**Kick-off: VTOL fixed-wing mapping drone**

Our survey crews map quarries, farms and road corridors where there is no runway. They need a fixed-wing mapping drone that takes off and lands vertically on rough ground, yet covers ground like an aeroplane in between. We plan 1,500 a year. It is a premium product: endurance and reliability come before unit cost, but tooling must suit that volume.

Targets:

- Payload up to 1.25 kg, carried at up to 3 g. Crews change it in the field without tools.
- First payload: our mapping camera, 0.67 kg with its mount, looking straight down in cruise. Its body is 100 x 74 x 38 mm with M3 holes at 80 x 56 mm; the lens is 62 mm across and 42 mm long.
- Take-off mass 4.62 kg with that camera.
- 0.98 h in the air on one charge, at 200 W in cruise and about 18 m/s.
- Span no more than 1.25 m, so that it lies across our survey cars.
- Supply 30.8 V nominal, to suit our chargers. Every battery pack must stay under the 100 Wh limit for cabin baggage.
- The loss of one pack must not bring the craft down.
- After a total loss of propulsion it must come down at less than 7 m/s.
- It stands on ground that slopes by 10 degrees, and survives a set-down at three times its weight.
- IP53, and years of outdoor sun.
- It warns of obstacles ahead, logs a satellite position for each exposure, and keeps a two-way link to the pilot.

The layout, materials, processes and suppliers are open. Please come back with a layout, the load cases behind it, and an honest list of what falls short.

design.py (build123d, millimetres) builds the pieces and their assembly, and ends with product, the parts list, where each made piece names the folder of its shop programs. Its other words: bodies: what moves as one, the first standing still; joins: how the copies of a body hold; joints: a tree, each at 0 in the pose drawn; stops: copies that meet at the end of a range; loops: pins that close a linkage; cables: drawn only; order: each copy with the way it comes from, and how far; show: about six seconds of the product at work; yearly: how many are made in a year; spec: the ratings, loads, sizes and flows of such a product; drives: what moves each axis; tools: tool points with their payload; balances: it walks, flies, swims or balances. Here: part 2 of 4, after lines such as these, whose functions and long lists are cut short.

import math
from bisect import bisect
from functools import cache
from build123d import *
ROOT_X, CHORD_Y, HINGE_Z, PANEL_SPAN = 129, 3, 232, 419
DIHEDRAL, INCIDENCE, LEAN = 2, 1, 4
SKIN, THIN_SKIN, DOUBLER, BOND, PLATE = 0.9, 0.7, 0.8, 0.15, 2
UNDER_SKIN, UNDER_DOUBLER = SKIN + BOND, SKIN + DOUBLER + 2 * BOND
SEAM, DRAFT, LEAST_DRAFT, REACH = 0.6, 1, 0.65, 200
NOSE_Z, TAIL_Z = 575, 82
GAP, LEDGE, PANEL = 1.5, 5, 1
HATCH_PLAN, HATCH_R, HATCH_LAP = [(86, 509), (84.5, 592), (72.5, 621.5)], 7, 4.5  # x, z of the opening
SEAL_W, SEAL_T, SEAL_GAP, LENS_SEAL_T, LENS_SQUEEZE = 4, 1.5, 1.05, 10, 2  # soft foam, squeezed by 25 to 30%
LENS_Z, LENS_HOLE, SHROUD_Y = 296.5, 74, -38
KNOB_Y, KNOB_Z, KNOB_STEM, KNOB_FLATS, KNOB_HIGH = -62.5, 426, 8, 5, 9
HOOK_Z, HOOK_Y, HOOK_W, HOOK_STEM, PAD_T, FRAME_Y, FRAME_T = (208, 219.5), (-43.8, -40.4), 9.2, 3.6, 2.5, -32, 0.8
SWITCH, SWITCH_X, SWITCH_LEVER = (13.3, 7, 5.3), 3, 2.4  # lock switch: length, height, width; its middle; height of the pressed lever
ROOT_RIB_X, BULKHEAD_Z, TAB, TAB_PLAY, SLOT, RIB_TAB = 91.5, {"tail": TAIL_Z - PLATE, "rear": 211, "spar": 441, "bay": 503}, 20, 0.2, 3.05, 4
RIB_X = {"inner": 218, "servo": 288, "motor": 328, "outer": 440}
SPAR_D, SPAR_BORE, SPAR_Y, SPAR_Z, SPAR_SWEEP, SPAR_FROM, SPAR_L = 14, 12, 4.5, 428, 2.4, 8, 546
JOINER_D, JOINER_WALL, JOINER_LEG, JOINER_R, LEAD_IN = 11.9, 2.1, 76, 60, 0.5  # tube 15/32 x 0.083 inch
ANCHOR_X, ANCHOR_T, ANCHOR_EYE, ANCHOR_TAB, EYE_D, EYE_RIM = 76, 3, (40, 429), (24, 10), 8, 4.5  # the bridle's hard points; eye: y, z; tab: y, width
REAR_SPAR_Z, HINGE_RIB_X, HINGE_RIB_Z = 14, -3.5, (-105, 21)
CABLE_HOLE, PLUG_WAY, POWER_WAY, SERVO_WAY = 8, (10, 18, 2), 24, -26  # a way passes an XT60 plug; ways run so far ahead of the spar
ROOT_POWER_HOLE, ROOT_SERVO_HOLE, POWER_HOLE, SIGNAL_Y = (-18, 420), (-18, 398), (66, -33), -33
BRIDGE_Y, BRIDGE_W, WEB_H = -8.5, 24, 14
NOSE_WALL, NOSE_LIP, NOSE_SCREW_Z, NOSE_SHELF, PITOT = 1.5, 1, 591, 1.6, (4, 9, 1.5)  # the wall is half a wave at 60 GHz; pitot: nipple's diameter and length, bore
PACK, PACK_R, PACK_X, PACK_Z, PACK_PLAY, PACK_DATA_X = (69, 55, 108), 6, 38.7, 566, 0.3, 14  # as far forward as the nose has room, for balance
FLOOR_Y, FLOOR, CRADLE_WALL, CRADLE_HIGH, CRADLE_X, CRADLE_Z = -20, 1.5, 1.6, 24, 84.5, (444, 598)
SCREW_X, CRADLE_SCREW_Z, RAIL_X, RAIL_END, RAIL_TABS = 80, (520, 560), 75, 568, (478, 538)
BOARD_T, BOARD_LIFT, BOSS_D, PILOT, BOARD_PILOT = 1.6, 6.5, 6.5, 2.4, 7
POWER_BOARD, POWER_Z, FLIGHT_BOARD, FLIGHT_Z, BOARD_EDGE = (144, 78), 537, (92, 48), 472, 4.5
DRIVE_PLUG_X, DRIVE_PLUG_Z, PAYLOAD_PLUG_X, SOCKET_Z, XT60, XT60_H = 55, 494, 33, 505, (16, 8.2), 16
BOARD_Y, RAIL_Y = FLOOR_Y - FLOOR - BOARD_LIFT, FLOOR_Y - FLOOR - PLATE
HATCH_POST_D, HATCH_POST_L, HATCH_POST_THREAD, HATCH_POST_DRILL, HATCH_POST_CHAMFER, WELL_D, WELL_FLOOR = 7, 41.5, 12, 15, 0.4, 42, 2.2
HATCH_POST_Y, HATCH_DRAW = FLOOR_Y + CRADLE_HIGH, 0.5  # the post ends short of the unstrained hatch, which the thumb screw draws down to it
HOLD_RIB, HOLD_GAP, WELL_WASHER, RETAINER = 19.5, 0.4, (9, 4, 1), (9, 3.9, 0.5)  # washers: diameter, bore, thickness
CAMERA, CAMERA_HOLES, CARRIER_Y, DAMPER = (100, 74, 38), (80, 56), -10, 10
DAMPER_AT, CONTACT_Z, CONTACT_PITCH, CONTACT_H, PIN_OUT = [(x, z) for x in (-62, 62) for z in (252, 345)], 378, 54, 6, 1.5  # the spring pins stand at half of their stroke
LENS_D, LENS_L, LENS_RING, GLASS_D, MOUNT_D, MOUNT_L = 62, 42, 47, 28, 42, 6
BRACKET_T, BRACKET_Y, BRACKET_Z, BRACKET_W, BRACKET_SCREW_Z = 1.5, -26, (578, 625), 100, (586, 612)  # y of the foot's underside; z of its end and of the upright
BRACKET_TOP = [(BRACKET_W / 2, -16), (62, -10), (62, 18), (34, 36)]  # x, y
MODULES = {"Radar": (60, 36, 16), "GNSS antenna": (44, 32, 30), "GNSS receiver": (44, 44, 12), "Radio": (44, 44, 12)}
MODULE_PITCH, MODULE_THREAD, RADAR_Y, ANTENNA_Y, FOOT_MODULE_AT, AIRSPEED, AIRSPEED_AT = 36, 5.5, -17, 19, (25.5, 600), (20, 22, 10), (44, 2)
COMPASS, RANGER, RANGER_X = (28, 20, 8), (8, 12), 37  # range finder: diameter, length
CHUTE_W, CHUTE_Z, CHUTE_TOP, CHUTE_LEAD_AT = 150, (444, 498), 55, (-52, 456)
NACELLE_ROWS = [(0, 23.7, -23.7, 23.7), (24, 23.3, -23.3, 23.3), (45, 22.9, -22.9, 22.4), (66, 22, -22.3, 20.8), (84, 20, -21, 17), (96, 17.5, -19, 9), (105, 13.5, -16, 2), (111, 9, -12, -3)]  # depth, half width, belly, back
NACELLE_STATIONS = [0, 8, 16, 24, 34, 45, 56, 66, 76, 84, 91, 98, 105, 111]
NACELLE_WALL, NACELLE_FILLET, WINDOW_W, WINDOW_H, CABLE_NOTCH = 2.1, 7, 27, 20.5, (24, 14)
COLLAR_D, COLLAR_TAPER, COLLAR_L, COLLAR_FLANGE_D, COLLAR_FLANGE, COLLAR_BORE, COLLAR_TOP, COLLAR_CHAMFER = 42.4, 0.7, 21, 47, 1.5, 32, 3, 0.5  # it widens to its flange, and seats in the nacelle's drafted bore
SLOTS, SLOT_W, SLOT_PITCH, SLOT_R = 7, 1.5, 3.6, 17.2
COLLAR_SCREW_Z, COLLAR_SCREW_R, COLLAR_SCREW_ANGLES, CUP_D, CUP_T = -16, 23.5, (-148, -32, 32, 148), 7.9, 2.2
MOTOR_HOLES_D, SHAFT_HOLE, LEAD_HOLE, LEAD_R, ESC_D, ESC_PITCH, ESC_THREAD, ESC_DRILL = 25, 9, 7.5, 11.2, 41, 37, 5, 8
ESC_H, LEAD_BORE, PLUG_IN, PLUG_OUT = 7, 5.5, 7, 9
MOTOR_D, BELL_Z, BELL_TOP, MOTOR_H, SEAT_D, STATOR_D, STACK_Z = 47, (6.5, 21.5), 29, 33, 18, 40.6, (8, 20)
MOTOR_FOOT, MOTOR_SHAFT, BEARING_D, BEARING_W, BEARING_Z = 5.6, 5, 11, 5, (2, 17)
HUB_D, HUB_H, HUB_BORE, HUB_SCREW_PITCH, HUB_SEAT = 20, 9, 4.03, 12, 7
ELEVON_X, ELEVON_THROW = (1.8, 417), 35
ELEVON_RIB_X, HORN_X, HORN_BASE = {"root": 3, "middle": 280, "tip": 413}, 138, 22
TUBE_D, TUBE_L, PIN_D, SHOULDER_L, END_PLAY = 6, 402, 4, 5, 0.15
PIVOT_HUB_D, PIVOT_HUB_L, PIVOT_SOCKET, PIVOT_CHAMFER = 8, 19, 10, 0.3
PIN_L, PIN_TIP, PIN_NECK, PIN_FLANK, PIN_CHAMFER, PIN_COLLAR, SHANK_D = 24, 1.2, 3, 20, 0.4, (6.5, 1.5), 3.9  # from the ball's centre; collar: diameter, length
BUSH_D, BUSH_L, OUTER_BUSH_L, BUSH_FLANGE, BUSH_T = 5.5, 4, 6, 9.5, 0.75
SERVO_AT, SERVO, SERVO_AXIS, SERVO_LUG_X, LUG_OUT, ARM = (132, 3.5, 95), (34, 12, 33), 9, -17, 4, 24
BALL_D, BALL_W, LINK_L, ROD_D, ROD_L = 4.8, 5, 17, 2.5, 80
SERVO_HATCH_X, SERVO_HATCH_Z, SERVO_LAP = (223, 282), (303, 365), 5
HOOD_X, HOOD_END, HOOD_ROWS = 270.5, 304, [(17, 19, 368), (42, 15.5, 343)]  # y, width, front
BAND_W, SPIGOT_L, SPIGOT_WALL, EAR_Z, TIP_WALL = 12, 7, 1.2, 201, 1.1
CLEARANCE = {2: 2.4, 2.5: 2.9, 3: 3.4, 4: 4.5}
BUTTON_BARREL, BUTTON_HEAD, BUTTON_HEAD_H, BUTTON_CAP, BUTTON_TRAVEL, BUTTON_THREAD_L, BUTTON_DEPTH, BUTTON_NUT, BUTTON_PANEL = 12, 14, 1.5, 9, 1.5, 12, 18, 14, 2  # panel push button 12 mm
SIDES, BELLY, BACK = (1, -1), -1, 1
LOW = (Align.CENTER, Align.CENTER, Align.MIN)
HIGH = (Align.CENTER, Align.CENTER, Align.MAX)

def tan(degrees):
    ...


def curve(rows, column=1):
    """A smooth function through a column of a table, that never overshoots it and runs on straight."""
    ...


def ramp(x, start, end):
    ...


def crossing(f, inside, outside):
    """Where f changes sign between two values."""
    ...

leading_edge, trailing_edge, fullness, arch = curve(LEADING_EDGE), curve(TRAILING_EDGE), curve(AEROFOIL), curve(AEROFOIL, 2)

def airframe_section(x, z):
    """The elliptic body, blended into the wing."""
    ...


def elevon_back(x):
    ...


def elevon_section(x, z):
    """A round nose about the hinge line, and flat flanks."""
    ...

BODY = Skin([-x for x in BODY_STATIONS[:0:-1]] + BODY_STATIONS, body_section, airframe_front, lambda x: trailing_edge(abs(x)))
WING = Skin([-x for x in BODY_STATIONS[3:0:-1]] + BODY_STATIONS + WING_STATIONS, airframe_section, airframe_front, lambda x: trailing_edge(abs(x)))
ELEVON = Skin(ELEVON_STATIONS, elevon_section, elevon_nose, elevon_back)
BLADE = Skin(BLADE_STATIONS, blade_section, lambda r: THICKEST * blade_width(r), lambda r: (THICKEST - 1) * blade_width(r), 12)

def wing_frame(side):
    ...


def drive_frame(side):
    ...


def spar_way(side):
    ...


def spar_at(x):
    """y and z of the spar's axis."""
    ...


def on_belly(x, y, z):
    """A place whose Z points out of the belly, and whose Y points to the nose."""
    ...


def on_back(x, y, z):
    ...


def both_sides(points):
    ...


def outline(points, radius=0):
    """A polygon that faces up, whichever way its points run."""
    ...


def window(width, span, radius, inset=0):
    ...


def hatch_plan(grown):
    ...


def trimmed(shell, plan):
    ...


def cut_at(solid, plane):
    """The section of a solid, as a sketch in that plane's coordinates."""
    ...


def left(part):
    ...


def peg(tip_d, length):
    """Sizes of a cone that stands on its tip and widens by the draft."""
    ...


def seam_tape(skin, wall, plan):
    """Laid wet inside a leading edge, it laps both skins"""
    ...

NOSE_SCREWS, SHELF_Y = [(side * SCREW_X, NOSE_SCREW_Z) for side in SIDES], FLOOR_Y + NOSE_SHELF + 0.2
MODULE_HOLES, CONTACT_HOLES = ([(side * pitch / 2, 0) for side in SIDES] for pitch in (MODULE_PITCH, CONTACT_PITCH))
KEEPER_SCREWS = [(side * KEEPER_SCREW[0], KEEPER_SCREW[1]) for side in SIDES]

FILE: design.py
def make_lock_switch():
    """Stands within the keeper, drawn with its lever pressed by the closed cam. The lever's nose touches y = 0, past the cam's middle, so that a half-turned lock doesn't reach it"""
    with BuildPart() as switch:
        with Locations((0, SWITCH_LEVER, 0)):
            Box(*SWITCH, align=(Align.CENTER, Align.MIN, Align.MIN))
        with BuildSketch(Plane.XY.offset(0.9)):
            with Locations((-5, 1)):
                Circle(1)
            with Locations((0, 1.6)):
                Rectangle(10, 0.4)
            with Locations((4.5, 2), (-1, 2)):  # hinge and plunger
                Rectangle(1, 1.2)
        extrude(amount=3.5)
    return switch.part


def make_lens_seal():
    """Closes the shroud round the lens, and leaves the dampers free"""
    return tube(LENS_HOLE - 0.5, LENS_D - 2 * LENS_SQUEEZE, LENS_SEAL_T)


HATCH_SEAT_Y, PACK_TOP_Y = HATCH_POST_Y + HATCH_POST_L + HATCH_DRAW + RETAINER[2], FLOOR_Y + PACK[1]


def make_battery_hatch():
    """It laps the back shell and the nose cover, and a captive thumb screw draws it onto its seal. Ribs box the screw's well, carry that force out to all four edges, locate it in its opening, and hold the packs down"""
    (_, rear), (half, _), (_, front) = HATCH_PLAN
    with BuildPart() as hatch:
        with BuildSketch(Plane.XZ.offset(-PACK_TOP_Y - HOLD_GAP)):
            with Locations((0, PACK_Z - HOLD_RIB), (0, PACK_Z + HOLD_RIB)):
                Rectangle(2 * half - 2, FRAME_T)
            with Locations((0, rear + 1.5)):
                Rectangle(2 * half - HATCH_R, FRAME_T)
            with Locations(*[(side * HOLD_RIB, (rear + front) / 2) for side in SIDES]):
                Rectangle(FRAME_T, front - rear - 1.6)
        extrude(amount=-30, taper=-LEAST_DRAFT)
        with Locations(on_back(0, HATCH_SEAT_Y, PACK_Z)):
            Cone(WELL_D / 2 - 3.5, WELL_D / 2 - 0.5, 18, align=LOW)
        add(BODY.solid(-SEAL_GAP - PANEL / 2), mode=Mode.INTERSECT)
        add(trimmed(BODY.shell(BACK, -SEAL_GAP - PANEL, -SEAL_GAP), hatch_plan(HATCH_LAP)))
        with Locations(on_back(0, HATCH_SEAT_Y + WELL_FLOOR, PACK_Z)):
            Cone(WELL_D / 2 - 4.4, WELL_D / 2 - 1.4, 18, align=LOW, mode=Mode.SUBTRACT)
            Cylinder(CLEARANCE[4] / 2, 4 * WELL_FLOOR, mode=Mode.SUBTRACT)
    return hatch.part


def make_hatch_seal():
    """Foam tape under the hatch's rim"""
    return trimmed(BODY.shell(BACK, -SEAL_GAP, SEAL_T - SEAL_GAP), hatch_plan(HATCH_LAP - 0.2) - hatch_plan(HATCH_LAP - 0.2 - SEAL_W))


def servo_hood(inset):
    """The fairing over the servo's arm, inset under its outer face. It ends at the rear in a leaning plane."""
    with BuildPart() as hood:
        for y, width, front in HOOD_ROWS:
            with BuildSketch(Plane.XZ.offset(inset - y)):
                with Locations((HOOD_X, front - inset)):
                    RectangleRounded(width - 2 * inset, front - HOOD_END + 20, 6 - inset, align=(Align.CENTER, Align.MAX))
        loft()
        fillet(hood.edges().group_by(Axis.Y)[-1], 3.5 - inset)
        split(bisect_by=Plane(Pos(0, HOOD_ROWS[0][0], HOOD_END) * Rot(12, 0, 0)))
    return hood.part


@cache
def make_right_servo_cover():
    """Taped over the servo's pocket; its hood keeps the rain out, and lets the pushrod out at the rear"""
    with BuildSketch() as plan:
        with Locations((sum(SERVO_HATCH_X) / 2, 0)):
            add(window(SERVO_HATCH_X[1] - SERVO_HATCH_X[0], SERVO_HATCH_Z, 5, -SERVO_LAP))
        with Locations((HOOD_X, HOOD_END)):
            Rectangle(12, 20, mode=Mode.SUBTRACT)
    with BuildPart() as cover:
        add(servo_hood(0))
        add(WING.solid(-BOND - PANEL / 2), mode=Mode.SUBTRACT)
        add(trimmed(WING.shell(BACK, -BOND - PANEL, -BOND), plan.sketch))
        add(servo_hood(PANEL + 0.2), mode=Mode.SUBTRACT)
    return cover.part


def make_left_servo_cover():
    return left(make_right_servo_cover())


def inner_height(x, z):
    """Middle and height of the room in the airframe."""
    middle, half = airframe_section(x, z)
    return middle, 2 * (half - UNDER_DOUBLER)


TAB_Y = 0.6  # the middle of the rear spar, over the hinge line


def wing_rib(x):
    """Sketched as y, z. It slides on the spar, as the skins swell and the carbon doesn't; its tab in the rear spar sets its station and the wing's twist.
    The inner rib has no windows: it keeps what enters by hood or nacelle out of the body"""
    (spar_y, spar_z), tray = spar_at(x), x in (RIB_X["inner"], RIB_X["servo"])
    with BuildPart() as rib:
        with BuildSketch():
            add(cut_at(WING.solid(UNDER_SKIN + 0.05), Plane.YZ.offset(x)))
            with Locations((0, HINGE_Z + REAR_SPAR_Z + PLATE + 0.05)):
                Rectangle(REACH, leading_edge(x) - 5 - HINGE_Z - REAR_SPAR_Z - PLATE, align=(Align.CENTER, Align.MIN), mode=Mode.INTERSECT)
            with Locations((spar_y, spar_z)):
                Circle(SPAR_D / 2 + 0.12, mode=Mode.SUBTRACT)
            with Locations((CHORD_Y + (x - ROOT_X) * tan(DIHEDRAL) + TAB_Y, HINGE_Z + REAR_SPAR_Z)):
                Rectangle(RIB_TAB, 2 * PLATE, align=(Align.CENTER, Align.MIN))
            with Locations(*[(spar_y, spar_z + way) for way in (POWER_WAY, SERVO_WAY)]):
                if tray:
                    RectangleRounded(*PLUG_WAY, mode=Mode.SUBTRACT)
                else:
                    Circle(CABLE_HOLE / 2, mode=Mode.SUBTRACT)
            for z in () if x == RIB_X["inner"] else (275, 300) if tray else (275, 300, 327, 355):
                middle, height = inner_height(x, z)
                with Locations((middle, z)):
                    SlotOverall(19, height - 7.4, rotation=90, mode=Mode.SUBTRACT)
            if tray:
                with Locations((CHORD_Y + (x - ROOT_X) * tan(DIHEDRAL) + TRAY_Y - TAB_PLAY + SLOT / 2, HINGE_Z + SERVO_MIDDLE_Z)):
                    Rectangle(SLOT, TAB + TAB_PLAY, mode=Mode.SUBTRACT)
        extrude(amount=PLATE / 2, both=True)
    return rib.part


def make_inner_rib():
    return wing_rib(RIB_X["inner"])


def make_servo_rib():
    return wing_rib(RIB_X["servo"])


def make_motor_rib():
    return wing_rib(RIB_X["motor"])


def make_outer_rib():
    return wing_rib(RIB_X["outer"])


def make_root_rib():
    """The side wall of all three bays, sketched as y, z"""
    spar_y, spar_z = spar_at(ROOT_RIB_X + PLATE / 2)
    with BuildPart() as rib:
        with BuildSketch():
            add(cut_at(BODY.solid(UNDER_DOUBLER - 0.05), Plane.YZ.offset(ROOT_RIB_X + PLATE)))
            with Locations((0, TAIL_Z)):
                Rectangle(REACH, NOSE_Z - PLATE - TAIL_Z, align=(Align.CENTER, Align.MIN), mode=Mode.INTERSECT)
            with Locations((spar_y, spar_z)):
                Circle(SPAR_D / 2 + 0.12, mode=Mode.SUBTRACT)
            with Locations(*[(0, BULKHEAD_Z[name] + (SLOT - TAB_PLAY) / 2) for name in ("rear", "spar", "bay")]):  # a tab bears on one side of its slot, and glue fills the other
                Rectangle(TAB + TAB_PLAY, SLOT, mode=Mode.SUBTRACT)
            with Locations(*[(y + (SLOT - TAB_PLAY) / 2, z) for y, z in ((BRIDGE_Y, CONTACT_Z), *((RAIL_Y, z) for z in RAIL_TABS))]):
                Rectangle(SLOT, TAB + TAB_PLAY, mode=Mode.SUBTRACT)
            with Locations(ROOT_POWER_HOLE, ROOT_SERVO_HOLE):
                RectangleRounded(*PLUG_WAY, mode=Mode.SUBTRACT)
            for z in (120, 175, 250, 320):
                middle, height = inner_height(ROOT_RIB_X, z)
                with Locations((middle, z)):
                    RectangleRounded(height - 20, 44 if z < HINGE_Z else 56, 6, mode=Mode.SUBTRACT)
            with Locations((16, 474), (12, 533)):
                RectangleRounded(48, 40, 6, mode=Mode.SUBTRACT)
        extrude(amount=PLATE / 2, both=True)
    return rib.part


def bulkhead_blank(z, half_width, tabs):
    with BuildSketch() as blank:
        add(cut_at(BODY.solid(UNDER_DOUBLER), Plane.XY.offset(z)))
        Rectangle(2 * half_width, REACH, mode=Mode.INTERSECT)
        if tabs:
            Rectangle(2 * (half_width + PLATE), TAB)
    return blank.sketch


def make_tail_bulkhead():
    with BuildPart() as plate:
        with BuildSketch():
            add(bulkhead_blank(BULKHEAD_Z["tail"], ROOT_RIB_X + PLATE, False))
            with Locations((-55, 3), (55, 3)):
                SlotOverall(36, 16, mode=Mode.SUBTRACT)
        extrude(amount=PLATE)
    return plate.part


def make_rear_bulkhead():
    """A ring, whose notch takes the payload cover's hook"""
    with BuildPart() as plate:
        with BuildSketch():
            add(bulkhead_blank(BULKHEAD_Z["rear"], ROOT_RIB_X, True))
            RectangleRounded(160, 40, 16, mode=Mode.SUBTRACT)
            RectangleRounded(110, 64, 20, mode=Mode.SUBTRACT)
            with Locations((0, HOOK_Y[0])):
                Rectangle(HOOK_W + 1.6, -HOOK_Y[0], align=(Align.CENTER, Align.MIN), mode=Mode.SUBTRACT)
        extrude(amount=PLATE)
    return plate.part


def make_spar_bulkhead():
    """Carries the payload lock's keeper, and clocks the bridle's anchors"""
    with BuildPart() as plate:
        with BuildSketch():
            add(bulkhead_blank(BULKHEAD_Z["spar"], ROOT_RIB_X, True))
            with Locations((0, KNOB_Y)):
                RectangleRounded(36, 21, 2, mode=Mode.SUBTRACT)  # room for the cam
            with Locations(*KEEPER_SCREWS):
                Circle(CLEARANCE[3] / 2, mode=Mode.SUBTRACT)
            with Locations((-28, SIGNAL_Y), (28, SIGNAL_Y)):
                SlotOverall(46, 13, mode=Mode.SUBTRACT)  # ways for the signal leads
            with Locations(*[Pos(side * POWER_HOLE[0], POWER_HOLE[1]) * Rot(0, 0, 90) for side in SIDES]):
                RectangleRounded(*PLUG_WAY, mode=Mode.SUBTRACT)
            with Locations((-35, 11), (35, 11)):
                RectangleRounded(58, 50, 10, mode=Mode.SUBTRACT)
            with Locations(*[(side * ANCHOR_X, ANCHOR_TAB[0]) for side in SIDES]):
                Rectangle(ANCHOR_T + TAB_PLAY, ANCHOR_TAB[1] + TAB_PLAY, mode=Mode.SUBTRACT)
            with Locations((0, CHUTE_TOP - 8)):
                RectangleRounded(2 * SCREW_X, 40, 4, align=(Align.CENTER, Align.MIN), mode=Mode.SUBTRACT)  # the bridle lies over it
        extrude(amount=PLATE)
    return plate.part


def make_bay_bulkhead():
    """An arch between parachute and packs, under which the cradle slides in"""
    with BuildPart() as plate:
        with BuildSketch():
            add(bulkhead_blank(BULKHEAD_Z["bay"], ROOT_RIB_X, True))
            with Locations((0, FLOOR_Y + 1)):
                Rectangle(2 * REACH, REACH, align=(Align.CENTER, Align.MIN), mode=Mode.INTERSECT)
            with Locations((-41, 18), (41, 18)):
                RectangleRounded(72, 54, 12, mode=Mode.SUBTRACT)
        extrude(amount=PLATE)
    return plate.part


def make_bridle_anchor():
    """Threaded on the spar beside the root rib, with its eye over the centre of mass: the opening shock goes straight into the spar. Sketched as y, z"""
    spar, (tab_y, tab_w), front = spar_at(ANCHOR_X), ANCHOR_TAB, BULKHEAD_Z["spar"]
    with BuildPart() as anchor:
        with BuildSketch():
            with Locations(spar):
                Circle(SPAR_D / 2 + EYE_RIM)
            with Locations(ANCHOR_EYE):
                Circle(EYE_D / 2 + EYE_RIM)
            add(outline([(spar[0], spar[1] - 7), (ANCHOR_EYE[0], ANCHOR_EYE[1] - 6), (ANCHOR_EYE[0], ANCHOR_EYE[1] + 6), (tab_y + tab_w / 2 + 2, front), (tab_y - tab_w / 2 - 2, front), (spar[0], spar[1] + 7)]))
            with Locations((tab_y, front)):
                Rectangle(tab_w, 2 * PLATE)
            with Locations(spar):
                Circle(SPAR_D / 2 + 0.15, mode=Mode.SUBTRACT)
            with Locations(ANCHOR_EYE):
                Circle(EYE_D / 2, mode=Mode.SUBTRACT)
        extrude(amount=ANCHOR_T / 2, both=True)
    return anchor.part


def make_contact_bridge():
    """With its two webs, a channel that bears the force of the payload's spring pins"""
    with BuildPart() as bridge:
        with BuildSketch():
            Rectangle(2 * ROOT_RIB_X, BRIDGE_W)
            Rectangle(2 * (ROOT_RIB_X + PLATE), TAB)
            with Locations(*CONTACT_HOLES):
                Circle(CLEARANCE[3] / 2, mode=Mode.SUBTRACT)
        extrude(amount=PLATE)
    return bridge.part


def make_bridge_web():
    with BuildPart() as web:
        with BuildSketch():
            Rectangle(2 * ROOT_RIB_X, WEB_H, align=(Align.CENTER, Align.MIN))
        extrude(amount=PLATE / 2, both=True)
    return web.part


CRADLE_SCREWS, CHUTE_SCREWS = [(side * SCREW_X, z) for side in SIDES for z in CRADLE_SCREW_Z], [(side * SCREW_X, sum(CHUTE_Z) / 2) for side in SIDES]
RAIL_HOLES = sorted(CRADLE_SCREWS + CHUTE_SCREWS, reverse=True)


def make_cradle_rail():
    """Sketched as x, z"""
    start, corner = BULKHEAD_Z["spar"] + PLATE, 5
    with BuildPart() as rail:
        with BuildSketch():
            add(outline([(RAIL_X, start), (RAIL_X, RAIL_END), (ROOT_RIB_X - corner, RAIL_END), (ROOT_RIB_X, RAIL_END - corner), (ROOT_RIB_X, start)]))
            with Locations(*[(ROOT_RIB_X, z) for z in RAIL_TABS]):
                Rectangle(2 * PLATE, TAB)
            with Locations(*RAIL_HOLES[:3]):
                Circle(CLEARANCE[3] / 2, mode=Mode.SUBTRACT)
        extrude(amount=PLATE / 2, both=True)
    return rail.part


def make_rear_spar():
    """Closes the wing ahead of the elevon, sketched in the wing's frame"""
    start, end = HINGE_RIB_X + PLATE, PANEL_SPAN - SPIGOT_L - 1
    with BuildPart() as spar:
        with BuildSketch():
            add(cut_at(WING.solid(UNDER_SKIN), Plane(wing_frame(1) * Pos(0, 0, REAR_SPAR_Z))))
            with Locations((start, 0)):
                Rectangle(end - start, REACH, align=(Align.MIN, Align.CENTER), mode=Mode.INTERSECT)
            with Locations((start, TAB_Y)):
                Rectangle(2 * PLATE, 2 * RIB_TAB)
            with Locations(*[((x - ROOT_X) / math.cos(math.radians(DIHEDRAL)) + (SLOT - PLATE - TAB_PLAY) / 2, TAB_Y) for x in RIB_X.values()]):
                Rectangle(SLOT, RIB_TAB + TAB_PLAY, mode=Mode.SUBTRACT)
        extrude(amount=PLATE / 2, both=True)
    return spar.part


def make_hinge_rib():
    """Holds the elevon's inner bush, sketched as y, z of the wing's frame"""
    with BuildPart() as rib:
        with BuildSketch():
            add(cut_at(WING.solid(UNDER_SKIN - 0.05), Plane(wing_frame(1) * Plane.YZ.offset(HINGE_RIB_X + PLATE).location)))
            with Locations((0, sum(HINGE_RIB_Z) / 2)):
                Rectangle(REACH, HINGE_RIB_Z[1] - HINGE_RIB_Z[0], mode=Mode.INTERSECT)
            Circle(BUSH_D / 2 + 0.05, mode=Mode.SUBTRACT)
            with Locations((TAB_Y, REAR_SPAR_Z + (SLOT - TAB_PLAY) / 2)):
                Rectangle(2 * RIB_TAB + TAB_PLAY, SLOT, mode=Mode.SUBTRACT)
        extrude(amount=PLATE / 2, both=True)
    return rib.part


def joiner_path():
    """Start, corner and end of the joiner's centre line."""
    corner = Vector(0, SPAR_Y, SPAR_Z)
    return corner + spar_way(-1) * (JOINER_LEG + 4), corner, corner + spar_way(1) * (JOINER_LEG + 4)


def make_spar_joiner():
    """One bend gives both spars their dihedral and sweep. It is a size under their bore, for the glue, and is anodised against the carbon"""
    with BuildPart() as joiner:
        with BuildLine() as path:
            FilletPolyline(*joiner_path(), radius=JOINER_R)
        with BuildSketch(Plane(joiner_path()[0], z_dir=-spar_way(-1))):
            Circle(JOINER_D / 2)
            Circle(JOINER_D / 2 - JOINER_WALL, mode=Mode.SUBTRACT)
        sweep(path=path.line)
        chamfer([edge for edge in joiner.edges().filter_by(GeomType.CIRCLE) if abs(edge.center().X) > JOINER_LEG and edge.radius > JOINER_D / 2 - 1], LEAD_IN)
    return joiner.part


def tube(outer, bore, length):
    with BuildPart() as part:
        Cylinder(outer / 2, length, align=LOW)
        Cylinder(bore / 2, length, align=LOW, mode=Mode.SUBTRACT)
    return part.part


def make_main_spar():
    with BuildPart() as spar:
        add(tube(SPAR_D, SPAR_BORE, SPAR_L))
        chamfer([edge for edge in spar.edges().filter_by(GeomType.CIRCLE) if edge.radius > SPAR_BORE / 2 + 0.5], LEAD_IN)
    return spar.part


# ======== Battery bay
def board_holes(size):
    return [(x * (size[0] / 2 - BOARD_EDGE), y * (size[1] / 2 - BOARD_EDGE)) for x in SIDES for y in SIDES]


BOARD_SCREWS = [(x, z + y) for size, z in ((POWER_BOARD, POWER_Z), (FLIGHT_BOARD, FLIGHT_Z)) for x, y in board_holes(size)]

def make_battery_cradle():
    """Two pockets and the parachute's seat on one side of its floor; on the other, bosses for the boards and the nose bracket. With all of these it slides in from the nose, on two rails."""
    pocket, floor = (PACK[0] + 2 * PACK_PLAY, PACK[2] + 2 * PACK_PLAY), Plane.XZ.offset(-FLOOR_Y)
    packs, radius, lift = [(side * PACK_X, PACK_Z) for side in SIDES], PACK_R + PACK_PLAY, FLOOR_Y - FLOOR - BRACKET_Y - BRACKET_T
    with BuildSketch() as walls:
        with Locations(*packs):
            RectangleRounded(pocket[0] + 2 * CRADLE_WALL, pocket[1] + 2 * CRADLE_WALL, radius + CRADLE_WALL)
        with Locations(*[(0, PACK_Z + end * (pocket[1] + CRADLE_WALL) / 2) for end in SIDES]):  # the end walls run through, and carry the inner walls
            Rectangle(2 * PACK_X, CRADLE_WALL)
        fillet([v for v in walls.vertices() if abs(abs(v.Y - PACK_Z) - pocket[1] / 2) < 0.01], CRADLE_WALL / 2)
    with BuildPart() as cradle:
        with BuildSketch(floor):
            add([window(2 * CRADLE_X, CRADLE_Z, 5), window(2 * (PACK_X + pocket[0] / 2 + CRADLE_WALL), (PACK_Z, PACK_Z + pocket[1] / 2 + CRADLE_WALL), radius + CRADLE_WALL)])
        extrude(amount=FLOOR)
        extrude(floor * walls.sketch, amount=-CRADLE_HIGH, taper=LEAST_DRAFT)
        with BuildSketch(floor):
            with Locations(*packs):
                RectangleRounded(*pocket, radius)
        extrude(amount=-CRADLE_HIGH, taper=-LEAST_DRAFT, mode=Mode.SUBTRACT)
        with Locations(on_belly(0, HATCH_POST_Y, PACK_Z)):  # the hatch post stands on a boss between the inner walls
            Cone(*peg(HATCH_POST_D, CRADLE_HIGH), align=LOW)
            Cone(*peg(CLEARANCE[4], CRADLE_HIGH + FLOOR), align=LOW, mode=Mode.SUBTRACT)
        with Locations(*[on_back(x, BOARD_Y, z) for x, z in BOARD_SCREWS]):
            Cone(*peg(BOSS_D - 0.5, BOARD_LIFT), align=LOW)
            Cylinder(PILOT / 2, BOARD_PILOT, align=LOW, mode=Mode.SUBTRACT)  # blind, so that no screw reaches a pack
        with Locations(*[on_back(side * (BRACKET_W / 2 - 6), FLOOR_Y - FLOOR - lift, z) for side in SIDES for z in BRACKET_SCREW_Z]):  # feet, that keep the warm bracket off the packs' floor
            Cone(*peg(2.5, lift), align=LOW)
        with Locations(*[on_belly(0, FLOOR_Y + 6, z) for z in BRACKET_SCREW_Z]):
            Cone(*peg(BOSS_D - 0.5, 6), align=LOW)
        with Locations(*[on_back(0, FLOOR_Y - FLOOR - lift, z) for z in BRACKET_SCREW_Z]):
            Cone(*peg(BOSS_D - 0.5, lift), align=LOW)
            Cylinder(PILOT / 2, BOARD_PILOT + 2, align=LOW, mode=Mode.SUBTRACT)
        with BuildSketch(floor):
            with Locations(*[(x + PACK_DATA_X / 2 - 2, z) for x, z in packs]):
                RectangleRounded(XT60[0] + PACK_DATA_X + 1, XT60[1] + 4, 2)
            with Locations(*RAIL_HOLES, *NOSE_SCREWS):
                Circle(CLEARANCE[3] / 2)
            with Locations(CHUTE_LEAD_AT):
                RectangleRounded(*PLUG_WAY)
        extrude(amount=FLOOR, mode=Mode.SUBTRACT)
    return cradle.part


FOOT_HOLES = [(side * FOOT_MODULE_AT[0] + x, FOOT_MODULE_AT[1]) for side in SIDES for x, _ in MODULE_HOLES]
UPRIGHT_HOLES = [(x, y) for y in (RADAR_Y, ANTENNA_Y) for x, _ in MODULE_HOLES]
BEND_AT = (BRACKET_Y + 2 * BRACKET_T, BRACKET_Z[1] - BRACKET_T)  # y, z of the bend's axis


def bracket_foot():
    """As x, z."""
    with BuildSketch() as foot:
        add(outline(both_sides([(BRACKET_W / 2, BRACKET_Z[0]), (BRACKET_W / 2, BEND_AT[1])])))
        fillet(foot.vertices().group_by(Axis.Y)[0], 4)
        with Locations(*FOOT_HOLES):
            Circle(CLEARANCE[2.5] / 2, mode=Mode.SUBTRACT)
        with Locations(*[(0, z) for z in BRACKET_SCREW_Z]):
            Circle(1.6, mode=Mode.SUBTRACT)
    return foot.sketch


def bracket_upright():
    """As x, y."""
    with BuildSketch() as upright:
        add(outline(both_sides([(BRACKET_W / 2, BEND_AT[0]), *BRACKET_TOP])))
        fillet([v for v in upright.vertices() if v.Y > BEND_AT[0] + 1], 4)
        with Locations(*UPRIGHT_HOLES):
            Circle(CLEARANCE[2.5] / 2, mode=Mode.SUBTRACT)
    return upright.sketch


def make_nose_bracket():
    """Radar and antenna stand on its upright, radio and receiver hang under its foot. It screens the antenna from the radio, and is their heat sink:
    9.5 W leave 0.036 m2 of black metal at 22 K, into the air of the whole forebody, which its 0.14 m2 of skin hold at 14 K over the day's."""
    with BuildPart() as bracket:
        extrude(Plane.XZ.offset(-BRACKET_Y) * bracket_foot(), amount=-BRACKET_T)
        extrude(Plane.XY.offset(BRACKET_Z[1]) * bracket_upright(), amount=BRACKET_T)
        with BuildSketch(Plane.YZ):
            with Locations(BEND_AT):
                Circle(2 * BRACKET_T)
                Circle(BRACKET_T, mode=Mode.SUBTRACT)
                Rectangle(2 * BRACKET_T, 2 * BRACKET_T, align=(Align.MAX, Align.MIN), mode=Mode.INTERSECT)
        extrude(amount=BRACKET_W / 2, both=True)
    return bracket.part


def make_hatch_post():
    with BuildPart() as post:
        Cylinder(HATCH_POST_D / 2, HATCH_POST_L, align=LOW)
        chamfer(post.edges().filter_by(GeomType.CIRCLE), HATCH_POST_CHAMFER)
        for end in (Pos(0, 0, HATCH_POST_L), Rot(180, 0, 0)):
            with Locations(end):  # M4
                Cylinder(2, HATCH_POST_THREAD, align=HIGH, mode=Mode.SUBTRACT)
                Cylinder(1.65, HATCH_POST_DRILL, align=HIGH, mode=Mode.SUBTRACT)
    return post.part


def make_battery_pack():
    """Stands on z = 0, where its sockets take the board's XT60 plug and data pins. Its strap pulls in line with them."""
    deep = XT60_H + 0.1 - BOARD_LIFT - FLOOR
    with BuildPart() as pack:
        with BuildSketch():
            RectangleRounded(PACK[0], PACK[2], PACK_R)
        extrude(amount=PACK[1])
        fillet(pack.edges().group_by(Axis.Z)[-1], PACK_R - 1)
        Box(XT60[0] + 0.4, XT60[1] + 0.6, deep, align=LOW, mode=Mode.SUBTRACT)
        with Locations((PACK_DATA_X, 0, 0)):
            Box(6, 6, deep, align=LOW, mode=Mode.SUBTRACT)
        with BuildSketch(Plane.XZ):
            with Locations((0, PACK[1])):
                RectangleRounded(34, 28, 8)
                RectangleRounded(32, 26, 7, mode=Mode.SUBTRACT)
                Rectangle(34, 14, align=(Align.CENTER, Align.MIN), mode=Mode.INTERSECT)
        extrude(amount=8, both=True)
        with Locations((0, 36, PACK[1])):
            with GridLocations(7, 0, 4, 1):
                Hole(1.5, 0.5)  # fuel gauge
    return pack.part


def circuit_board(size):
    with BuildPart() as board:
        with BuildSketch():
            RectangleRounded(*size, 3)
            with Locations(*board_holes(size)):
                Circle(1.6, mode=Mode.SUBTRACT)
        extrude(amount=BOARD_T)
    return board.part


def make_power_board():
    return circuit_board(POWER_BOARD)


def make_flight_board():
    return circuit_board(FLIGHT_BOARD)


def module(size, holes, lid=2):
    """A cased module that stands on z = 0, with tapped holes M2.5 in its base."""
    with BuildPart() as case:
        with BuildSketch():
            RectangleRounded(size[0], size[1], 3)
        extrude(amount=size[2])
        chamfer(case.edges().group_by(Axis.Z)[-1], lid)
        for hole in holes:
            with Locations(hole):
                Cylinder(1.25, MODULE_THREAD, align=LOW, mode=Mode.SUBTRACT)
    return case.part


def make_gnss_antenna():
    """Its face is tilted toward the back, to see the sky in hover and in cruise."""
    size = MODULES["GNSS antenna"]
    with BuildPart() as antenna:
        add(module(size, MODULE_HOLES))
        with Locations(Pos(0, 2, size[2] - 12) * Rot(-45, 0, 0)):
            Box(REACH, REACH, REACH, align=LOW, mode=Mode.SUBTRACT)
            Cylinder(15, 3, align=LOW)
    return antenna.part


def make_gnss_receiver():
    return module(MODULES["GNSS receiver"], MODULE_HOLES)


def make_radio():
    return module(MODULES["Radio"], MODULE_HOLES)


def make_radar():
    return module(MODULES["Radar"], MODULE_HOLES, 2.5)


def make_airspeed_sensor():
    """Its nipple takes the pitot tube; its other port is open to the nose."""
    with BuildPart() as sensor:
        add(module(AIRSPEED, [], 1))
        Cylinder(PITOT[0] / 2, AIRSPEED[2] + 5, align=LOW)
    return sensor.part


def make_compass():
    """In the tail."""
    return module(COMPASS, [], 1)


def make_range_finder():
    """Looks down through the bumper, from z = 0."""
    with BuildPart() as finder:
        Cylinder(RANGER[0] / 2, RANGER[1], align=LOW)
        chamfer(finder.edges().group_by(Axis.Z)[0], 0.3)
    return finder.part


def contact_block(pins):
    with BuildPart() as block:
        with BuildSketch():
            RectangleRounded(CONTACT_PITCH + 10, 12, 3)
        extrude(amount=CONTACT_H)
        with Locations(*[(x, y, CONTACT_H) for x, y in CONTACT_HOLES]):
            CounterBoreHole(CLEARANCE[3] / 2, 3.1, CONTACT_H - PLATE)
        if pins:
            with GridLocations(5, 5, 8, 2):
                Cylinder(0.8, CONTACT_H + PIN_OUT, align=LOW)
    return block.part


def make_payload_contacts():
    return contact_block(True)


def make_payload_pad():
    return contact_block(False)


def make_parachute():
    """Tub, packed canopy and ejector, with their own cell, sensors and receiver, in craft coordinates. Its screws bear only its weight and the ejector's kick."""
    seat = Plane.XZ.offset(-FLOOR_Y)
    with BuildPart() as tub:
        extrude(seat * window(CHUTE_W, CHUTE_Z, 6), amount=FLOOR_Y - CHUTE_TOP)
        fillet(tub.edges().group_by(Axis.Y)[-1], 4)
        with BuildSketch(seat):
            with Locations((0, CHUTE_SCREWS[0][1])):
                RectangleRounded(2 * SCREW_X + 8, 14, 3)
            with Locations(*CHUTE_SCREWS):
                Circle(CLEARANCE[3] / 2, mode=Mode.SUBTRACT)
        extrude(amount=-PLATE)
    return tub.part


def make_button_body():
    with BuildPart() as body:
        Cylinder(BUTTON_HEAD / 2, BUTTON_HEAD_H, align=LOW)
        chamfer(body.edges().group_by(Axis.Z)[-1], 0.8)
        Cylinder(BUTTON_BARREL / 2, BUTTON_THREAD_L, align=HIGH)
        Cylinder(BUTTON_BARREL / 2 - 1, BUTTON_DEPTH, align=HIGH)
        with Locations((-2.5, 0, -BUTTON_DEPTH), (2.5, 0, -BUTTON_DEPTH)):
            Box(0.5, 2.2, 5, align=HIGH)
            with Locations(Pos(0, 0, -3) * Rot(0, 90, 0)):
                Cylinder(0.6, 1, mode=Mode.SUBTRACT)
        with Locations((0, 0, BUTTON_HEAD_H)):
            Hole(BUTTON_CAP / 2 + 0.1, 2.6 + BUTTON_TRAVEL)
    return body.part


def make_button_cap():
    with BuildPart() as cap:
        with Locations((0, 0, BUTTON_HEAD_H + 0.3)):
            Cylinder(BUTTON_CAP / 2, 2.8, align=HIGH)
        fillet(cap.edges().group_by(Axis.Z)[-1], 0.25)
    return cap.part


def make_button_nut():
    with BuildPart() as nut:
        with BuildSketch(Plane.XY.offset(-BUTTON_PANEL)):
            RegularPolygon(BUTTON_NUT / 2, 6, major_radius=False)
            Circle(BUTTON_BARREL / 2 + 0.04, mode=Mode.SUBTRACT)
        extrude(amount=-3)
    return nut.part


# ======== Payload ========
def make_camera_carrier():
    """Sketched as x, z"""
    (x, low), (_, high) = DAMPER_AT[0], DAMPER_AT[-1]
    with BuildPart() as carrier:
        with BuildSketch():
            add(window(14 - 2 * x, (low - 7, high + 7), 6))
            with Locations(*DAMPER_AT):
                Circle(CLEARANCE[3] / 2, mode=Mode.SUBTRACT)
            with Locations((0, LENS_Z)):
                Circle(LENS_D / 2 + 2, mode=Mode.SUBTRACT)
                with GridLocations(*CAMERA_HOLES, 2, 2):
                    Circle(CLEARANCE[3] / 2, mode=Mode.SUBTRACT)
                with GridLocations(110, 0, 2, 1):
                    SlotOverall(68, 17, rotation=90, mode=Mode.SUBTRACT)
            with Locations((0, high - 4)):
                SlotOverall(80, 10, mode=Mode.SUBTRACT)
        extrude(amount=PLATE)
    return carrier.part


def make_camera_body():
    """Its front lies on z = 0, and it looks along +Z"""
    with BuildPart() as body:
        with BuildSketch():
            RectangleRounded(*CAMERA[:2], 5)
        extrude(amount=-CAMERA[2])
        chamfer(body.edges().group_by(Axis.Z)[0], 2)
        with GridLocations(*CAMERA_HOLES, 2, 2):
            Hole(1.5, 5)
        Hole(MOUNT_D / 2, MOUNT_L + 10)  # M42 x 1 lens mount
    return body.part


def make_camera_lens():
    with BuildPart() as lens:
        with BuildSketch(Plane.XZ):
            add(outline([(0, -MOUNT_L), (MOUNT_D / 2, -MOUNT_L), (MOUNT_D / 2, 0), (LENS_D / 2 - 2, 0), (LENS_D / 2 - 2, 8), (LENS_D / 2, 10), (LENS_D / 2, LENS_L), (LENS_D / 2 - 2.5, LENS_L), (LENS_D / 2 - 2.5, LENS_L - 3), (LENS_RING / 2, LENS_L - 3),
                         (LENS_RING / 2, LENS_L - 5), (GLASS_D / 2, LENS_L - 8), (GLASS_D / 2, LENS_L - 10), (0, LENS_L - 10)]))
        revolve()
    return lens.part


def make_lens_glass():
    with BuildPart() as glass:
        with BuildSketch(Plane.XZ):
            with BuildLine():
                Polyline((0, LENS_L - 3), (0, LENS_L - 10), (GLASS_D / 2, LENS_L - 10), (GLASS_D / 2, LENS_L - 8))
                TangentArc((0, LENS_L - 3), (GLASS_D / 2, LENS_L - 8), tangent=(1, 0))
            make_face()
        revolve()
    return glass.part


def make_damper():
    """Silicone, with an M3 stud below and a tapped hole above"""
    with BuildPart() as damper:
        Cylinder(DAMPER / 2, DAMPER, align=LOW)
        Cylinder(1.5, 5, align=HIGH)
        with Locations((0, 0, DAMPER)):
            Hole(1.5, 4.6)
    return damper.part


# ======== Drive units ========
def nacelle_body(wall):
    """The teardrop, or with a wall the room in it."""
    sections = []
    for depth in NACELLE_STATIONS[:-1 if wall > 0 else None]:
        inset, (half, belly, back) = wall * math.hypot(1, 0.8 * ramp(depth, 60, 110)), (curve(NACELLE_ROWS, k)(depth) for k in (1, 2, 3))
        sections.append(Wire.make_ellipse(half - inset, (back - belly) / 2 - inset - 0.001, Plane((0, (belly + back) / 2, -depth))))
    return Solid.make_loft(sections)


def nacelle_window():
    with BuildPart() as slot:
        with BuildSketch(Plane.XZ):
            add(outline(both_sides([(WINDOW_W / 2, -WINDOW_H), (WINDOW_W / 2 + (WINDOW_H + 1) * tan(3), 1)])))
        extrude(amount=MOTOR_D)
    return slot.part


def wing_in_nacelle(gap=BOND):
    return WING.solid(-gap).moved(drive_frame(1).inverse())


def collar_screw_places():
    return [Rot(0, 0, angle) * Pos(COLLAR_SCREW_R, 0, COLLAR_SCREW_Z) * Rot(0, 90, 0) for angle in COLLAR_SCREW_ANGLES]


@cache
def make_right_nacelle():
    """Slips over the leading edge. Metal cups are bonded into its four holes, so that no screw clamps the plastic."""
    with BuildPart() as nacelle:
        add(nacelle_body(0))
        add([nacelle_body(NACELLE_WALL), nacelle_window()], mode=Mode.SUBTRACT)
        add(wing_in_nacelle(), mode=Mode.SUBTRACT)
        with Locations(*collar_screw_places()):
            Cylinder((CUP_D + 0.1) / 2, 5, align=HIGH, mode=Mode.SUBTRACT)
    return nacelle.part


def make_left_nacelle():
    return left(make_right_nacelle())


@cache
def make_right_nacelle_fillet():
    """The blend into the wing, which widens the nacelle's bond. It would lock the nacelle in its mould, and is drawn in filled epoxy"""
    with BuildPart() as wing:
        add(wing_in_nacelle(-0.05))
        Box(4 * MOTOR_D, REACH, 1.5 * REACH, mode=Mode.INTERSECT)
    with BuildPart() as blend:
        add([wing.part, nacelle_body(0)])
        fillet([edge for edge in blend.edges() if abs(edge.center().X) < MOTOR_D and edge.bounding_box().size.X < 2 * MOTOR_D and edge.bounding_box().max.Z < -COLLAR_L], NACELLE_FILLET)
        add(Pos(0, 0, 2 * BOND) * wing_in_nacelle(0.1), mode=Mode.SUBTRACT)  # clear of the trimmed leading edge
        add(nacelle_body(-0.04), mode=Mode.SUBTRACT)
    return blend.part


def make_left_nacelle_fillet():
    return left(make_right_nacelle_fillet())


def make_screw_cup():
    """Its face is z = 0."""
    with BuildPart() as cup:
        Cylinder(CUP_D / 2, CUP_T, align=HIGH)
        CounterSinkHole(1.6, 3.36, CUP_T, 90)
    return cup.part


def slot_floors():
    """x and y of each cooling slot's floor."""
    return [(x, -math.sqrt(SLOT_R ** 2 - max(abs(x) - SLOT_W / 2, 0) ** 2)) for x in ((k - SLOTS // 2) * SLOT_PITCH for k in range(SLOTS))]


def motor_holes():
    return [(MOTOR_HOLES_D / 2 * math.cos(a), MOTOR_HOLES_D / 2 * math.sin(a)) for a in (math.radians(45 + 90 * k) for k in range(4))]


ESC_HOLES = [(side * ESC_PITCH / 2, 0) for side in SIDES]


def make_collar():
    """Carries the motor, and cools the speed controller through its slots."""
    with BuildPart() as collar:
        Cylinder(COLLAR_FLANGE_D / 2, COLLAR_FLANGE, align=LOW)
        Cone(COLLAR_D / 2, (COLLAR_D + COLLAR_TAPER) / 2, COLLAR_L, align=HIGH)
        chamfer(collar.edges().group_by(Axis.Z)[0], COLLAR_CHAMFER)
        with Locations((0, 0, COLLAR_FLANGE - COLLAR_TOP)):
            Cylinder(COLLAR_BORE / 2, COLLAR_L, align=HIGH, mode=Mode.SUBTRACT)
        with Locations((0, 0, COLLAR_FLANGE)):
            Hole(SHAFT_HOLE / 2, COLLAR_TOP)
            with Locations(*motor_holes()):
                Hole(CLEARANCE[3] / 2, COLLAR_TOP)
            with Locations((0, LEAD_R)):
                Hole(LEAD_HOLE / 2, COLLAR_TOP)
        with Locations(*slot_floors()):
            Box(SLOT_W, COLLAR_D, 3 * COLLAR_L, align=(Align.CENTER, Align.MAX, Align.CENTER), mode=Mode.SUBTRACT)
        with Locations(*collar_screw_places()):
            Cylinder(1.5, 9.5, align=HIGH, mode=Mode.SUBTRACT)  # M3
        with Locations(*[(x, y, -COLLAR_L) for x, y in ESC_HOLES]):
            Cylinder(1.25, ESC_THREAD, align=LOW, mode=Mode.SUBTRACT)  # M2.5
            Cylinder(1.025, ESC_DRILL, align=LOW, mode=Mode.SUBTRACT)
    return collar.part


def grommet(hole, bore, length):
    """Its flange lies under z = 0"""
    with BuildPart() as rubber:
        Cylinder(hole / 2, length, align=LOW)
        Cylinder(hole / 2 + 1, 1, align=HIGH)
        Hole(bore / 2)
    return rubber.part


def way_grommet(bore):
    """Split, and ready on its lead: that draws it into the inner rib's way from the root, and out again, ahead of the plug. Its flange lies under z = 0"""
    with BuildPart() as rubber:
        for grown, length in ((0, PLATE + 2), (1, -1)):
            with BuildSketch():
                RectangleRounded(PLUG_WAY[1] + 2 * grown, PLUG_WAY[0] + 2 * grown, PLUG_WAY[2] + grown)
            extrude(amount=length)
        chamfer(rubber.edges().group_by(Axis.Z)[-1], 1)
        Hole(bore / 2)
    return rubber.part


PHASES = [(1.4 * math.sin(a), LEAD_R + 1.4 * math.cos(a)) for a in (math.radians(120 * k) for k in (-1, 0, 1))]  # the three leads in their grommet
BULLETS = [(-6, 7), (0, 9), (6, 7)]


def make_drive_plug():
    """On the loom's end"""
    with BuildPart() as plug:
        Box(*XT60, PLUG_IN + PLUG_OUT, align=HIGH)
        chamfer(plug.edges().filter_by(Axis.Z).group_by(Axis.X)[0], 2.5)
    return plug.part


def make_speed_controller():
    """A potted board on a heat spreader, whose face lies on z = 0"""
    with BuildPart() as esc:
        Cylinder(ESC_D / 2, PLATE, align=HIGH)
        with Locations((0, 0, -PLATE)):
            Box(28, 24, ESC_H, align=HIGH)
            Box(XT60[0] + 0.1, XT60[1] + 0.1, PLUG_IN, align=HIGH, mode=Mode.SUBTRACT)  # socket of the loom's plug
        with Locations(*BULLETS):  # sockets of the motor's 3.5 mm bullet plugs, which pass its grommet one by one
            Cylinder(2.4, 6, align=LOW)
        with Locations((-6, -4, 0), (6, -4, 0)):
            Cylinder(5, 12, align=LOW)  # capacitors
        with Locations(*ESC_HOLES):
            Hole(CLEARANCE[2.5] / 2, PLATE)
    return esc.part


def make_motor_base():
    """Bearing tube on a cross, with spokes up to a guard ring."""
    with BuildPart() as base:
        with BuildSketch():
            Circle(9)
            with PolarLocations(0, 2, 45, 180):
                SlotOverall(MOTOR_HOLES_D + 7, 7)
        extrude(amount=MOTOR_FOOT)
        Cylinder(7.5, BEARING_Z[1] + BEARING_W, align=LOW)
        with BuildSketch(Plane.XZ):
            add(outline([(8, 0), (MOTOR_D / 2 - 4.5, 0), (MOTOR_D / 2 - 0.5, BELL_Z[0] - 1), (MOTOR_D / 2 - 2, BELL_Z[0] - 1), (MOTOR_D / 2 - 5.2, 1.2), (8, 1.2)]))
        spoke = extrude(amount=1.5, both=True, mode=Mode.PRIVATE)
        with PolarLocations(0, 6):
            add(spoke)
        with Locations((0, 0, BELL_Z[0] - 1.3)):
            add(tube(MOTOR_D - 0.6, MOTOR_D - 4, 0.8))
        Cylinder(MOTOR_SHAFT / 2 + 1.5, MOTOR_H, align=LOW, mode=Mode.SUBTRACT)
        with Locations((0, 0, 0), (0, 0, BEARING_Z[1])):
            Cylinder(BEARING_D / 2, BEARING_Z[0] + BEARING_W, align=LOW, mode=Mode.SUBTRACT)
        with Locations(*motor_holes()):
            Cylinder(1.5, MOTOR_FOOT, align=LOW, mode=Mode.SUBTRACT)
    return base.part


def make_motor_stator():
    """Twelve wound teeth"""
    height = STACK_Z[1] - STACK_Z[0]
    with BuildPart() as stator:
        with Locations((0, 0, sum(STACK_Z) / 2)):
            Cylinder(10.5, height)
            with PolarLocations(STATOR_D / 2 - 0.5, 12):
                Box(3, 8.4, height)
            with PolarLocations(14.5, 12):
                Box(8.4, 5, height + 3.6)
            Cylinder(STATOR_D / 2, 2 * height, mode=Mode.INTERSECT)
            Cylinder(7.5, 2 * height, mode=Mode.SUBTRACT)
    return stator.part


def make_motor_bell():
    """Flux ring with fourteen magnets, spoked top, propeller seat and shaft."""
    radius = MOTOR_D / 2
    with BuildPart() as bell:
        with Locations((0, 0, BELL_Z[0])):
            add(tube(MOTOR_D, MOTOR_D - 2.4, BELL_Z[1] - BELL_Z[0]))
        with Locations((0, 0, sum(STACK_Z) / 2)):
            with PolarLocations(STATOR_D / 2 + 1.3, 14):
                Box(2, 7, STACK_Z[1] - STACK_Z[0])
        with BuildSketch(Plane.XZ):
            add(outline([(radius - 0.3, BELL_Z[1]), (radius - 1.5, BELL_Z[1] + 3.5), (7, BELL_TOP), (7, BELL_TOP - 2.5), (radius - 3, BELL_Z[1] + 2), (radius - 2, BELL_Z[1])]))
        spoke = extrude(amount=1.8, both=True, mode=Mode.PRIVATE)
        with PolarLocations(0, 7):
            add(spoke)
        with Locations((0, 0, MOTOR_H)):
            Cylinder(SEAT_D / 2, 8, align=HIGH)
            Cylinder(2, 5, align=LOW)
            Cylinder(MOTOR_SHAFT / 2, MOTOR_H - 0.5, align=HIGH)
            with GridLocations(HUB_SCREW_PITCH, 0, 2, 1):
                Cylinder(1.5, 6, align=HIGH, mode=Mode.SUBTRACT)
        with Locations((0, 0, BEARING_Z[0] - 0.05)):
            Cylinder(3.4, 0.8, align=HIGH)  # circlip
        with Locations((0, 0, BEARING_Z[1] + BEARING_W + 0.05)):
            Cylinder(3.4, 4, align=LOW)
    return bell.part


def make_motor_bearing():
    return tube(BEARING_D, MOTOR_SHAFT + 0.04, BEARING_W)  # 685ZZ


@cache
def make_left_propeller():
    """13.5 x 6.5 inch. Its axis is Y, and its hub's middle the origin."""
    with BuildPart() as propeller:
        for way in (Rot(90, 0, 0), Rot(-90, 0, 0)):
            with Locations(way):
                Cone(HUB_D / 2, HUB_D / 2 - HUB_H / 2 * tan(3), HUB_H / 2, align=LOW)
        add([BLADE.solid(), BLADE.solid().rotate(Axis.Y, 180)])
        with Locations(on_back(0, HUB_H / 2, 0)):
            Hole(HUB_BORE / 2)
            with GridLocations(HUB_SCREW_PITCH, 0, 2, 1):
                CounterBoreHole(1.6, 2.85, HUB_H - HUB_SEAT)
        with Locations(on_back(0, -HUB_H / 2, 0)):  # cored from below
            with GridLocations(0, HUB_SCREW_PITCH, 1, 2):
                Cylinder(2.2, HUB_SEAT, align=LOW, mode=Mode.SUBTRACT)
    return propeller.part


def make_right_propeller():
    return mirror(make_left_propeller(), Plane.YZ)


# ======== Elevons ========
@cache
def elevon_skin(side):
    with BuildSketch() as plan:
        with Locations((ELEVON_X[0], 0)):
            Rectangle(ELEVON_X[1] - ELEVON_X[0], 2 * REACH, align=(Align.MIN, Align.CENTER))
        if side == BACK:
            with Locations((HORN_X + PLATE / 2, 0)):
                SlotOverall(2 * HORN_BASE + 6, 3.4, rotation=90, mode=Mode.SUBTRACT)  # for the horn
    return trimmed(ELEVON.shell(side, 0, THIN_SKIN), plan.sketch)


def make_right_elevon_belly_skin():
    return elevon_skin(BELLY)


def make_left_elevon_belly_skin():
    return left(elevon_skin(BELLY))


def make_right_elevon_back_skin():
    return elevon_skin(BACK)


def make_left_elevon_back_skin():
    return left(elevon_skin(BACK))


@cache
def make_right_elevon_tape():
    return seam_tape(ELEVON, THIN_SKIN, outline([(x, z) for x, way in ((ELEVON_RIB_X["root"] + 2 * PLATE, 1), (ELEVON_RIB_X["tip"] - PLATE, -1)) for z in (0, REACH)[::way]]))


def make_left_elevon_tape():
    return left(make_right_elevon_tape())


def elevon_rib_blank(x, bore=TUBE_D):
    """From the nose to where the elevon is 2.4 thick inside, sketched as y, z"""
    tail = crossing(lambda z: elevon_section(x + PLATE, z)[1] - THIN_SKIN - BOND - 1.2, -1, elevon_back(x + PLATE))
    with BuildSketch() as blank:
        add(cut_at(ELEVON.solid(THIN_SKIN + BOND), Plane.YZ.offset(x + PLATE)))
        with Locations((0, round(tail))):
            Rectangle(REACH, REACH, align=(Align.CENTER, Align.MIN), mode=Mode.INTERSECT)
        Circle(bore / 2 + 0.05, mode=Mode.SUBTRACT)
    return blank.sketch


def elevon_rib(x, bore=TUBE_D):
    with BuildPart() as rib:
        extrude(elevon_rib_blank(x, bore), amount=PLATE / 2, both=True)
    return rib.part


def make_elevon_root_rib():
    return elevon_rib(ELEVON_RIB_X["root"], PIVOT_HUB_D)


def make_elevon_middle_rib():
    return elevon_rib(ELEVON_RIB_X["middle"])


def make_elevon_tip_rib():
    return elevon_rib(ELEVON_RIB_X["tip"], SHANK_D)


HORN_EYE = (ARM * math.cos(math.radians(INCIDENCE)), ARM * math.sin(math.radians(INCIDENCE)))


def make_elevon_horn():
    """Rib and horn in one"""
    with BuildPart() as horn:
        with BuildSketch():
            add(elevon_rib_blank(HORN_X))
            add(outline([(4, -3), (11, -2), (HORN_EYE[0], HORN_EYE[1] + 2), (HORN_EYE[0] + 1.5, HORN_EYE[1] - 2.5), (4, -HORN_BASE)]))
            with Locations(HORN_EYE):
                Circle(3.5)
                Circle(1, mode=Mode.SUBTRACT)  # M2
        extrude(amount=PLATE / 2, both=True)
    return horn.part


HUB_X, BALL_PIN_X = HINGE_RIB_X + PLATE + BUSH_T + END_PLAY, PANEL_SPAN - BUSH_T + OUTER_BUSH_L / 2
SHOULDER_SEAT = SHOULDER_L - BUSH_L - 2 * END_PLAY  # so deep in the hub: head and hub enclose the inner bush
COLLAR_AT = BALL_PIN_X - ELEVON_RIB_X["tip"] - PLATE  # from the ball's centre to the tip rib


def make_elevon_tube():
    """Bonded only in the pivot hub. It slides in the ribs and on the ball pin, so that the elevon swells with the wing"""
    return tube(TUBE_D, PIN_D, TUBE_L)


def make_pivot_hub():
    """Its face is z = 0. The seat of the screw's shoulder sets the elevon's end play, and the tube stops on the socket's floor"""
    with BuildPart() as hub:
        Cylinder(PIVOT_HUB_D / 2, PIVOT_HUB_L, align=LOW)
        chamfer(hub.edges().filter_by(GeomType.CIRCLE), PIVOT_CHAMFER)
        Cylinder(1.5, PIVOT_HUB_L, align=LOW, mode=Mode.SUBTRACT)  # M3
        Cylinder(PIN_D / 2 + 0.05, SHOULDER_SEAT, align=LOW, mode=Mode.SUBTRACT)
        with Locations((0, 0, PIVOT_HUB_L)):
            Hole(TUBE_D / 2 + 0.1, PIVOT_SOCKET)
    return hub.part


def make_pivot_screw():
    """Shoulder screw 4 x 5, M3. Its shoulder ends on z = 0"""
    with BuildPart() as screw:
        with Locations((0, 0, SHOULDER_L)):
            Cylinder(3.5, 3, align=LOW)
        with BuildSketch(Plane.XY.offset(SHOULDER_L + 3)):
            RegularPolygon(1, 6, major_radius=False)
        extrude(amount=-1.5, mode=Mode.SUBTRACT)
        Cylinder(PIN_D / 2, SHOULDER_L, align=LOW)
        Cylinder(1.1, 1.5, align=HIGH)
        with Locations((0, 0, -1.5)):
            Cylinder(1.5, 5.5, align=HIGH)
    return screw.part


def ball_pin_profile():
    """Radius and z from the tip back: the ball's two ends, the neck's two ends, and the collar's front edge."""
    radius, neck, flank = PIN_D / 2, PIN_NECK / 2, math.radians(PIN_FLANK)
    past = (radius * math.cos(flank), -radius * math.sin(flank))
    return [(math.sqrt(radius ** 2 - PIN_TIP ** 2), PIN_TIP), past, (neck, past[1] - (past[0] - neck) / math.tan(flank)), (neck, PIN_COLLAR[1] - COLLAR_AT), (PIN_COLLAR[0] / 2, PIN_COLLAR[1] - COLLAR_AT)]


def make_ball_pin():
    """The elevon's outer pivot, bonded by its collar to the tip rib. It floats and tilts in its bush: the wing may bend, and the elevon swings out once its pivot screw is drawn"""
    tip, past, *neck = ball_pin_profile()
    with BuildPart() as pin:
        with BuildSketch(Plane.XZ):
            with BuildLine():
                ThreePointArc(tip, (PIN_D / 2, 0), past)
                Polyline(past, *neck, (PIN_COLLAR[0] / 2, -COLLAR_AT), (SHANK_D / 2, -COLLAR_AT), (SHANK_D / 2, PIN_CHAMFER - PIN_L), (SHANK_D / 2 - PIN_CHAMFER, -PIN_L), (0, -PIN_L), (0, PIN_TIP), tip)
            make_face()
        revolve()
    return pin.part


def hinge_bush(length):
    with BuildPart() as bush:
        Cylinder(BUSH_D / 2, length - BUSH_T, align=HIGH)
        chamfer(bush.edges().group_by(Axis.Z)[0], 0.3)
        Cylinder(BUSH_FLANGE / 2, BUSH_T, align=LOW)
        Cylinder(PIN_D / 2 + 0.025, 2 * length, mode=Mode.SUBTRACT)
    return bush.part


# Servo, arm and link: the output's axis is X, from the case's face
SERVO_MIDDLE_Z, TRAY_Y = SERVO_AT[2] - SERVO_AXIS + SERVO[2] / 2, SERVO_AT[1] - 1 - PLATE

SERVO_LUGS = [(SERVO_LUG_X, -SERVO_AXIS - LUG_OUT), (SERVO_LUG_X - 10, SERVO[2] - SERVO_AXIS + LUG_OUT), (SERVO_LUG_X + 10, SERVO[2] - SERVO_AXIS + LUG_OUT)]
ARM_FACE, SPLINE_D = HORN_X + PLATE - SERVO_AT[0], 5.9
LINK_SPAN = math.hypot(SERVO_AT[1], SERVO_AT[2])


def make_servo_case():
    with BuildPart() as case:
        with Locations((0, 0, -SERVO_AXIS)):
            Box(*SERVO, align=(Align.MAX, Align.CENTER, Align.MIN))
        fillet(case.edges().filter_by(Axis.X), 1.5)
        with BuildSketch(Plane.XZ):
            with Locations(*SERVO_LUGS):
                SlotOverall(2 * LUG_OUT + 7, 7, rotation=90)
        extrude(amount=1, both=True)
        with Locations(*[on_back(x, 1, z) for x, z in SERVO_LUGS]):
            Hole(CLEARANCE[2] / 2, 2)
        with Locations(Rot(0, 90, 0)):
            Cylinder(5, 1, align=LOW)
            Cylinder(SPLINE_D / 2 + 0.03, 12, mode=Mode.SUBTRACT)
    return case.part


def make_servo_arm():
    """Output shaft with its clamped arm."""
    with BuildPart() as arm:
        with Locations(Pos(-5.9, 0, 0) * Rot(0, 90, 0)):
            Cylinder(SPLINE_D / 2, 8, align=LOW)
        with Locations(Pos(1.5, 0, 0) * Rot(0, 90, 0)):
            Cylinder(4.5, ARM_FACE - 1.5, align=LOW)
        with BuildSketch(Plane.YZ.offset(ARM_FACE)):
            add(outline([(0, -4), (ARM, -3), (ARM, 3), (0, 4)]))
            with Locations((ARM, 0)):
                Circle(3)
                Circle(1, mode=Mode.SUBTRACT)  # M2
        extrude(amount=-3)
    return arm.part


def make_servo_tray():
    """Sketched as x, z of the wing's frame, tapped M2."""
    start, end = (((RIB_X[name] + way * PLATE / 2) - ROOT_X + (TRAY_Y + (way > 0) * PLATE) * math.sin(math.radians(DIHEDRAL))) / math.cos(math.radians(DIHEDRAL)) for name, way in (("inner", 1), ("servo", -1)))
    with BuildPart() as tray:
        with BuildSketch():
            with Locations(((start + end) / 2, SERVO_MIDDLE_Z)):
                Rectangle(end - start, SERVO[2] + 4 * LUG_OUT + 2)
                Rectangle(end - start + 2 * PLATE, TAB)
            with Locations((SERVO_AT[0] - SERVO[0] - 3, SERVO_MIDDLE_Z)):
                RectangleRounded(SERVO[0] + ARM_FACE + 7, SERVO[2] + 0.6, 1, align=(Align.MIN, Align.CENTER), mode=Mode.SUBTRACT)
            with Locations(*[(SERVO_AT[0] + x, SERVO_AT[2] + z) for x, z in SERVO_LUGS]):
                Circle(1, mode=Mode.SUBTRACT)
        extrude(amount=PLATE / 2, both=True)
    return tray.part


def make_link_ball():
    with BuildPart() as ball:
        Sphere(BALL_D / 2)
        Cylinder(1.6, BALL_W)
        Hole(1.03)
    return ball.part
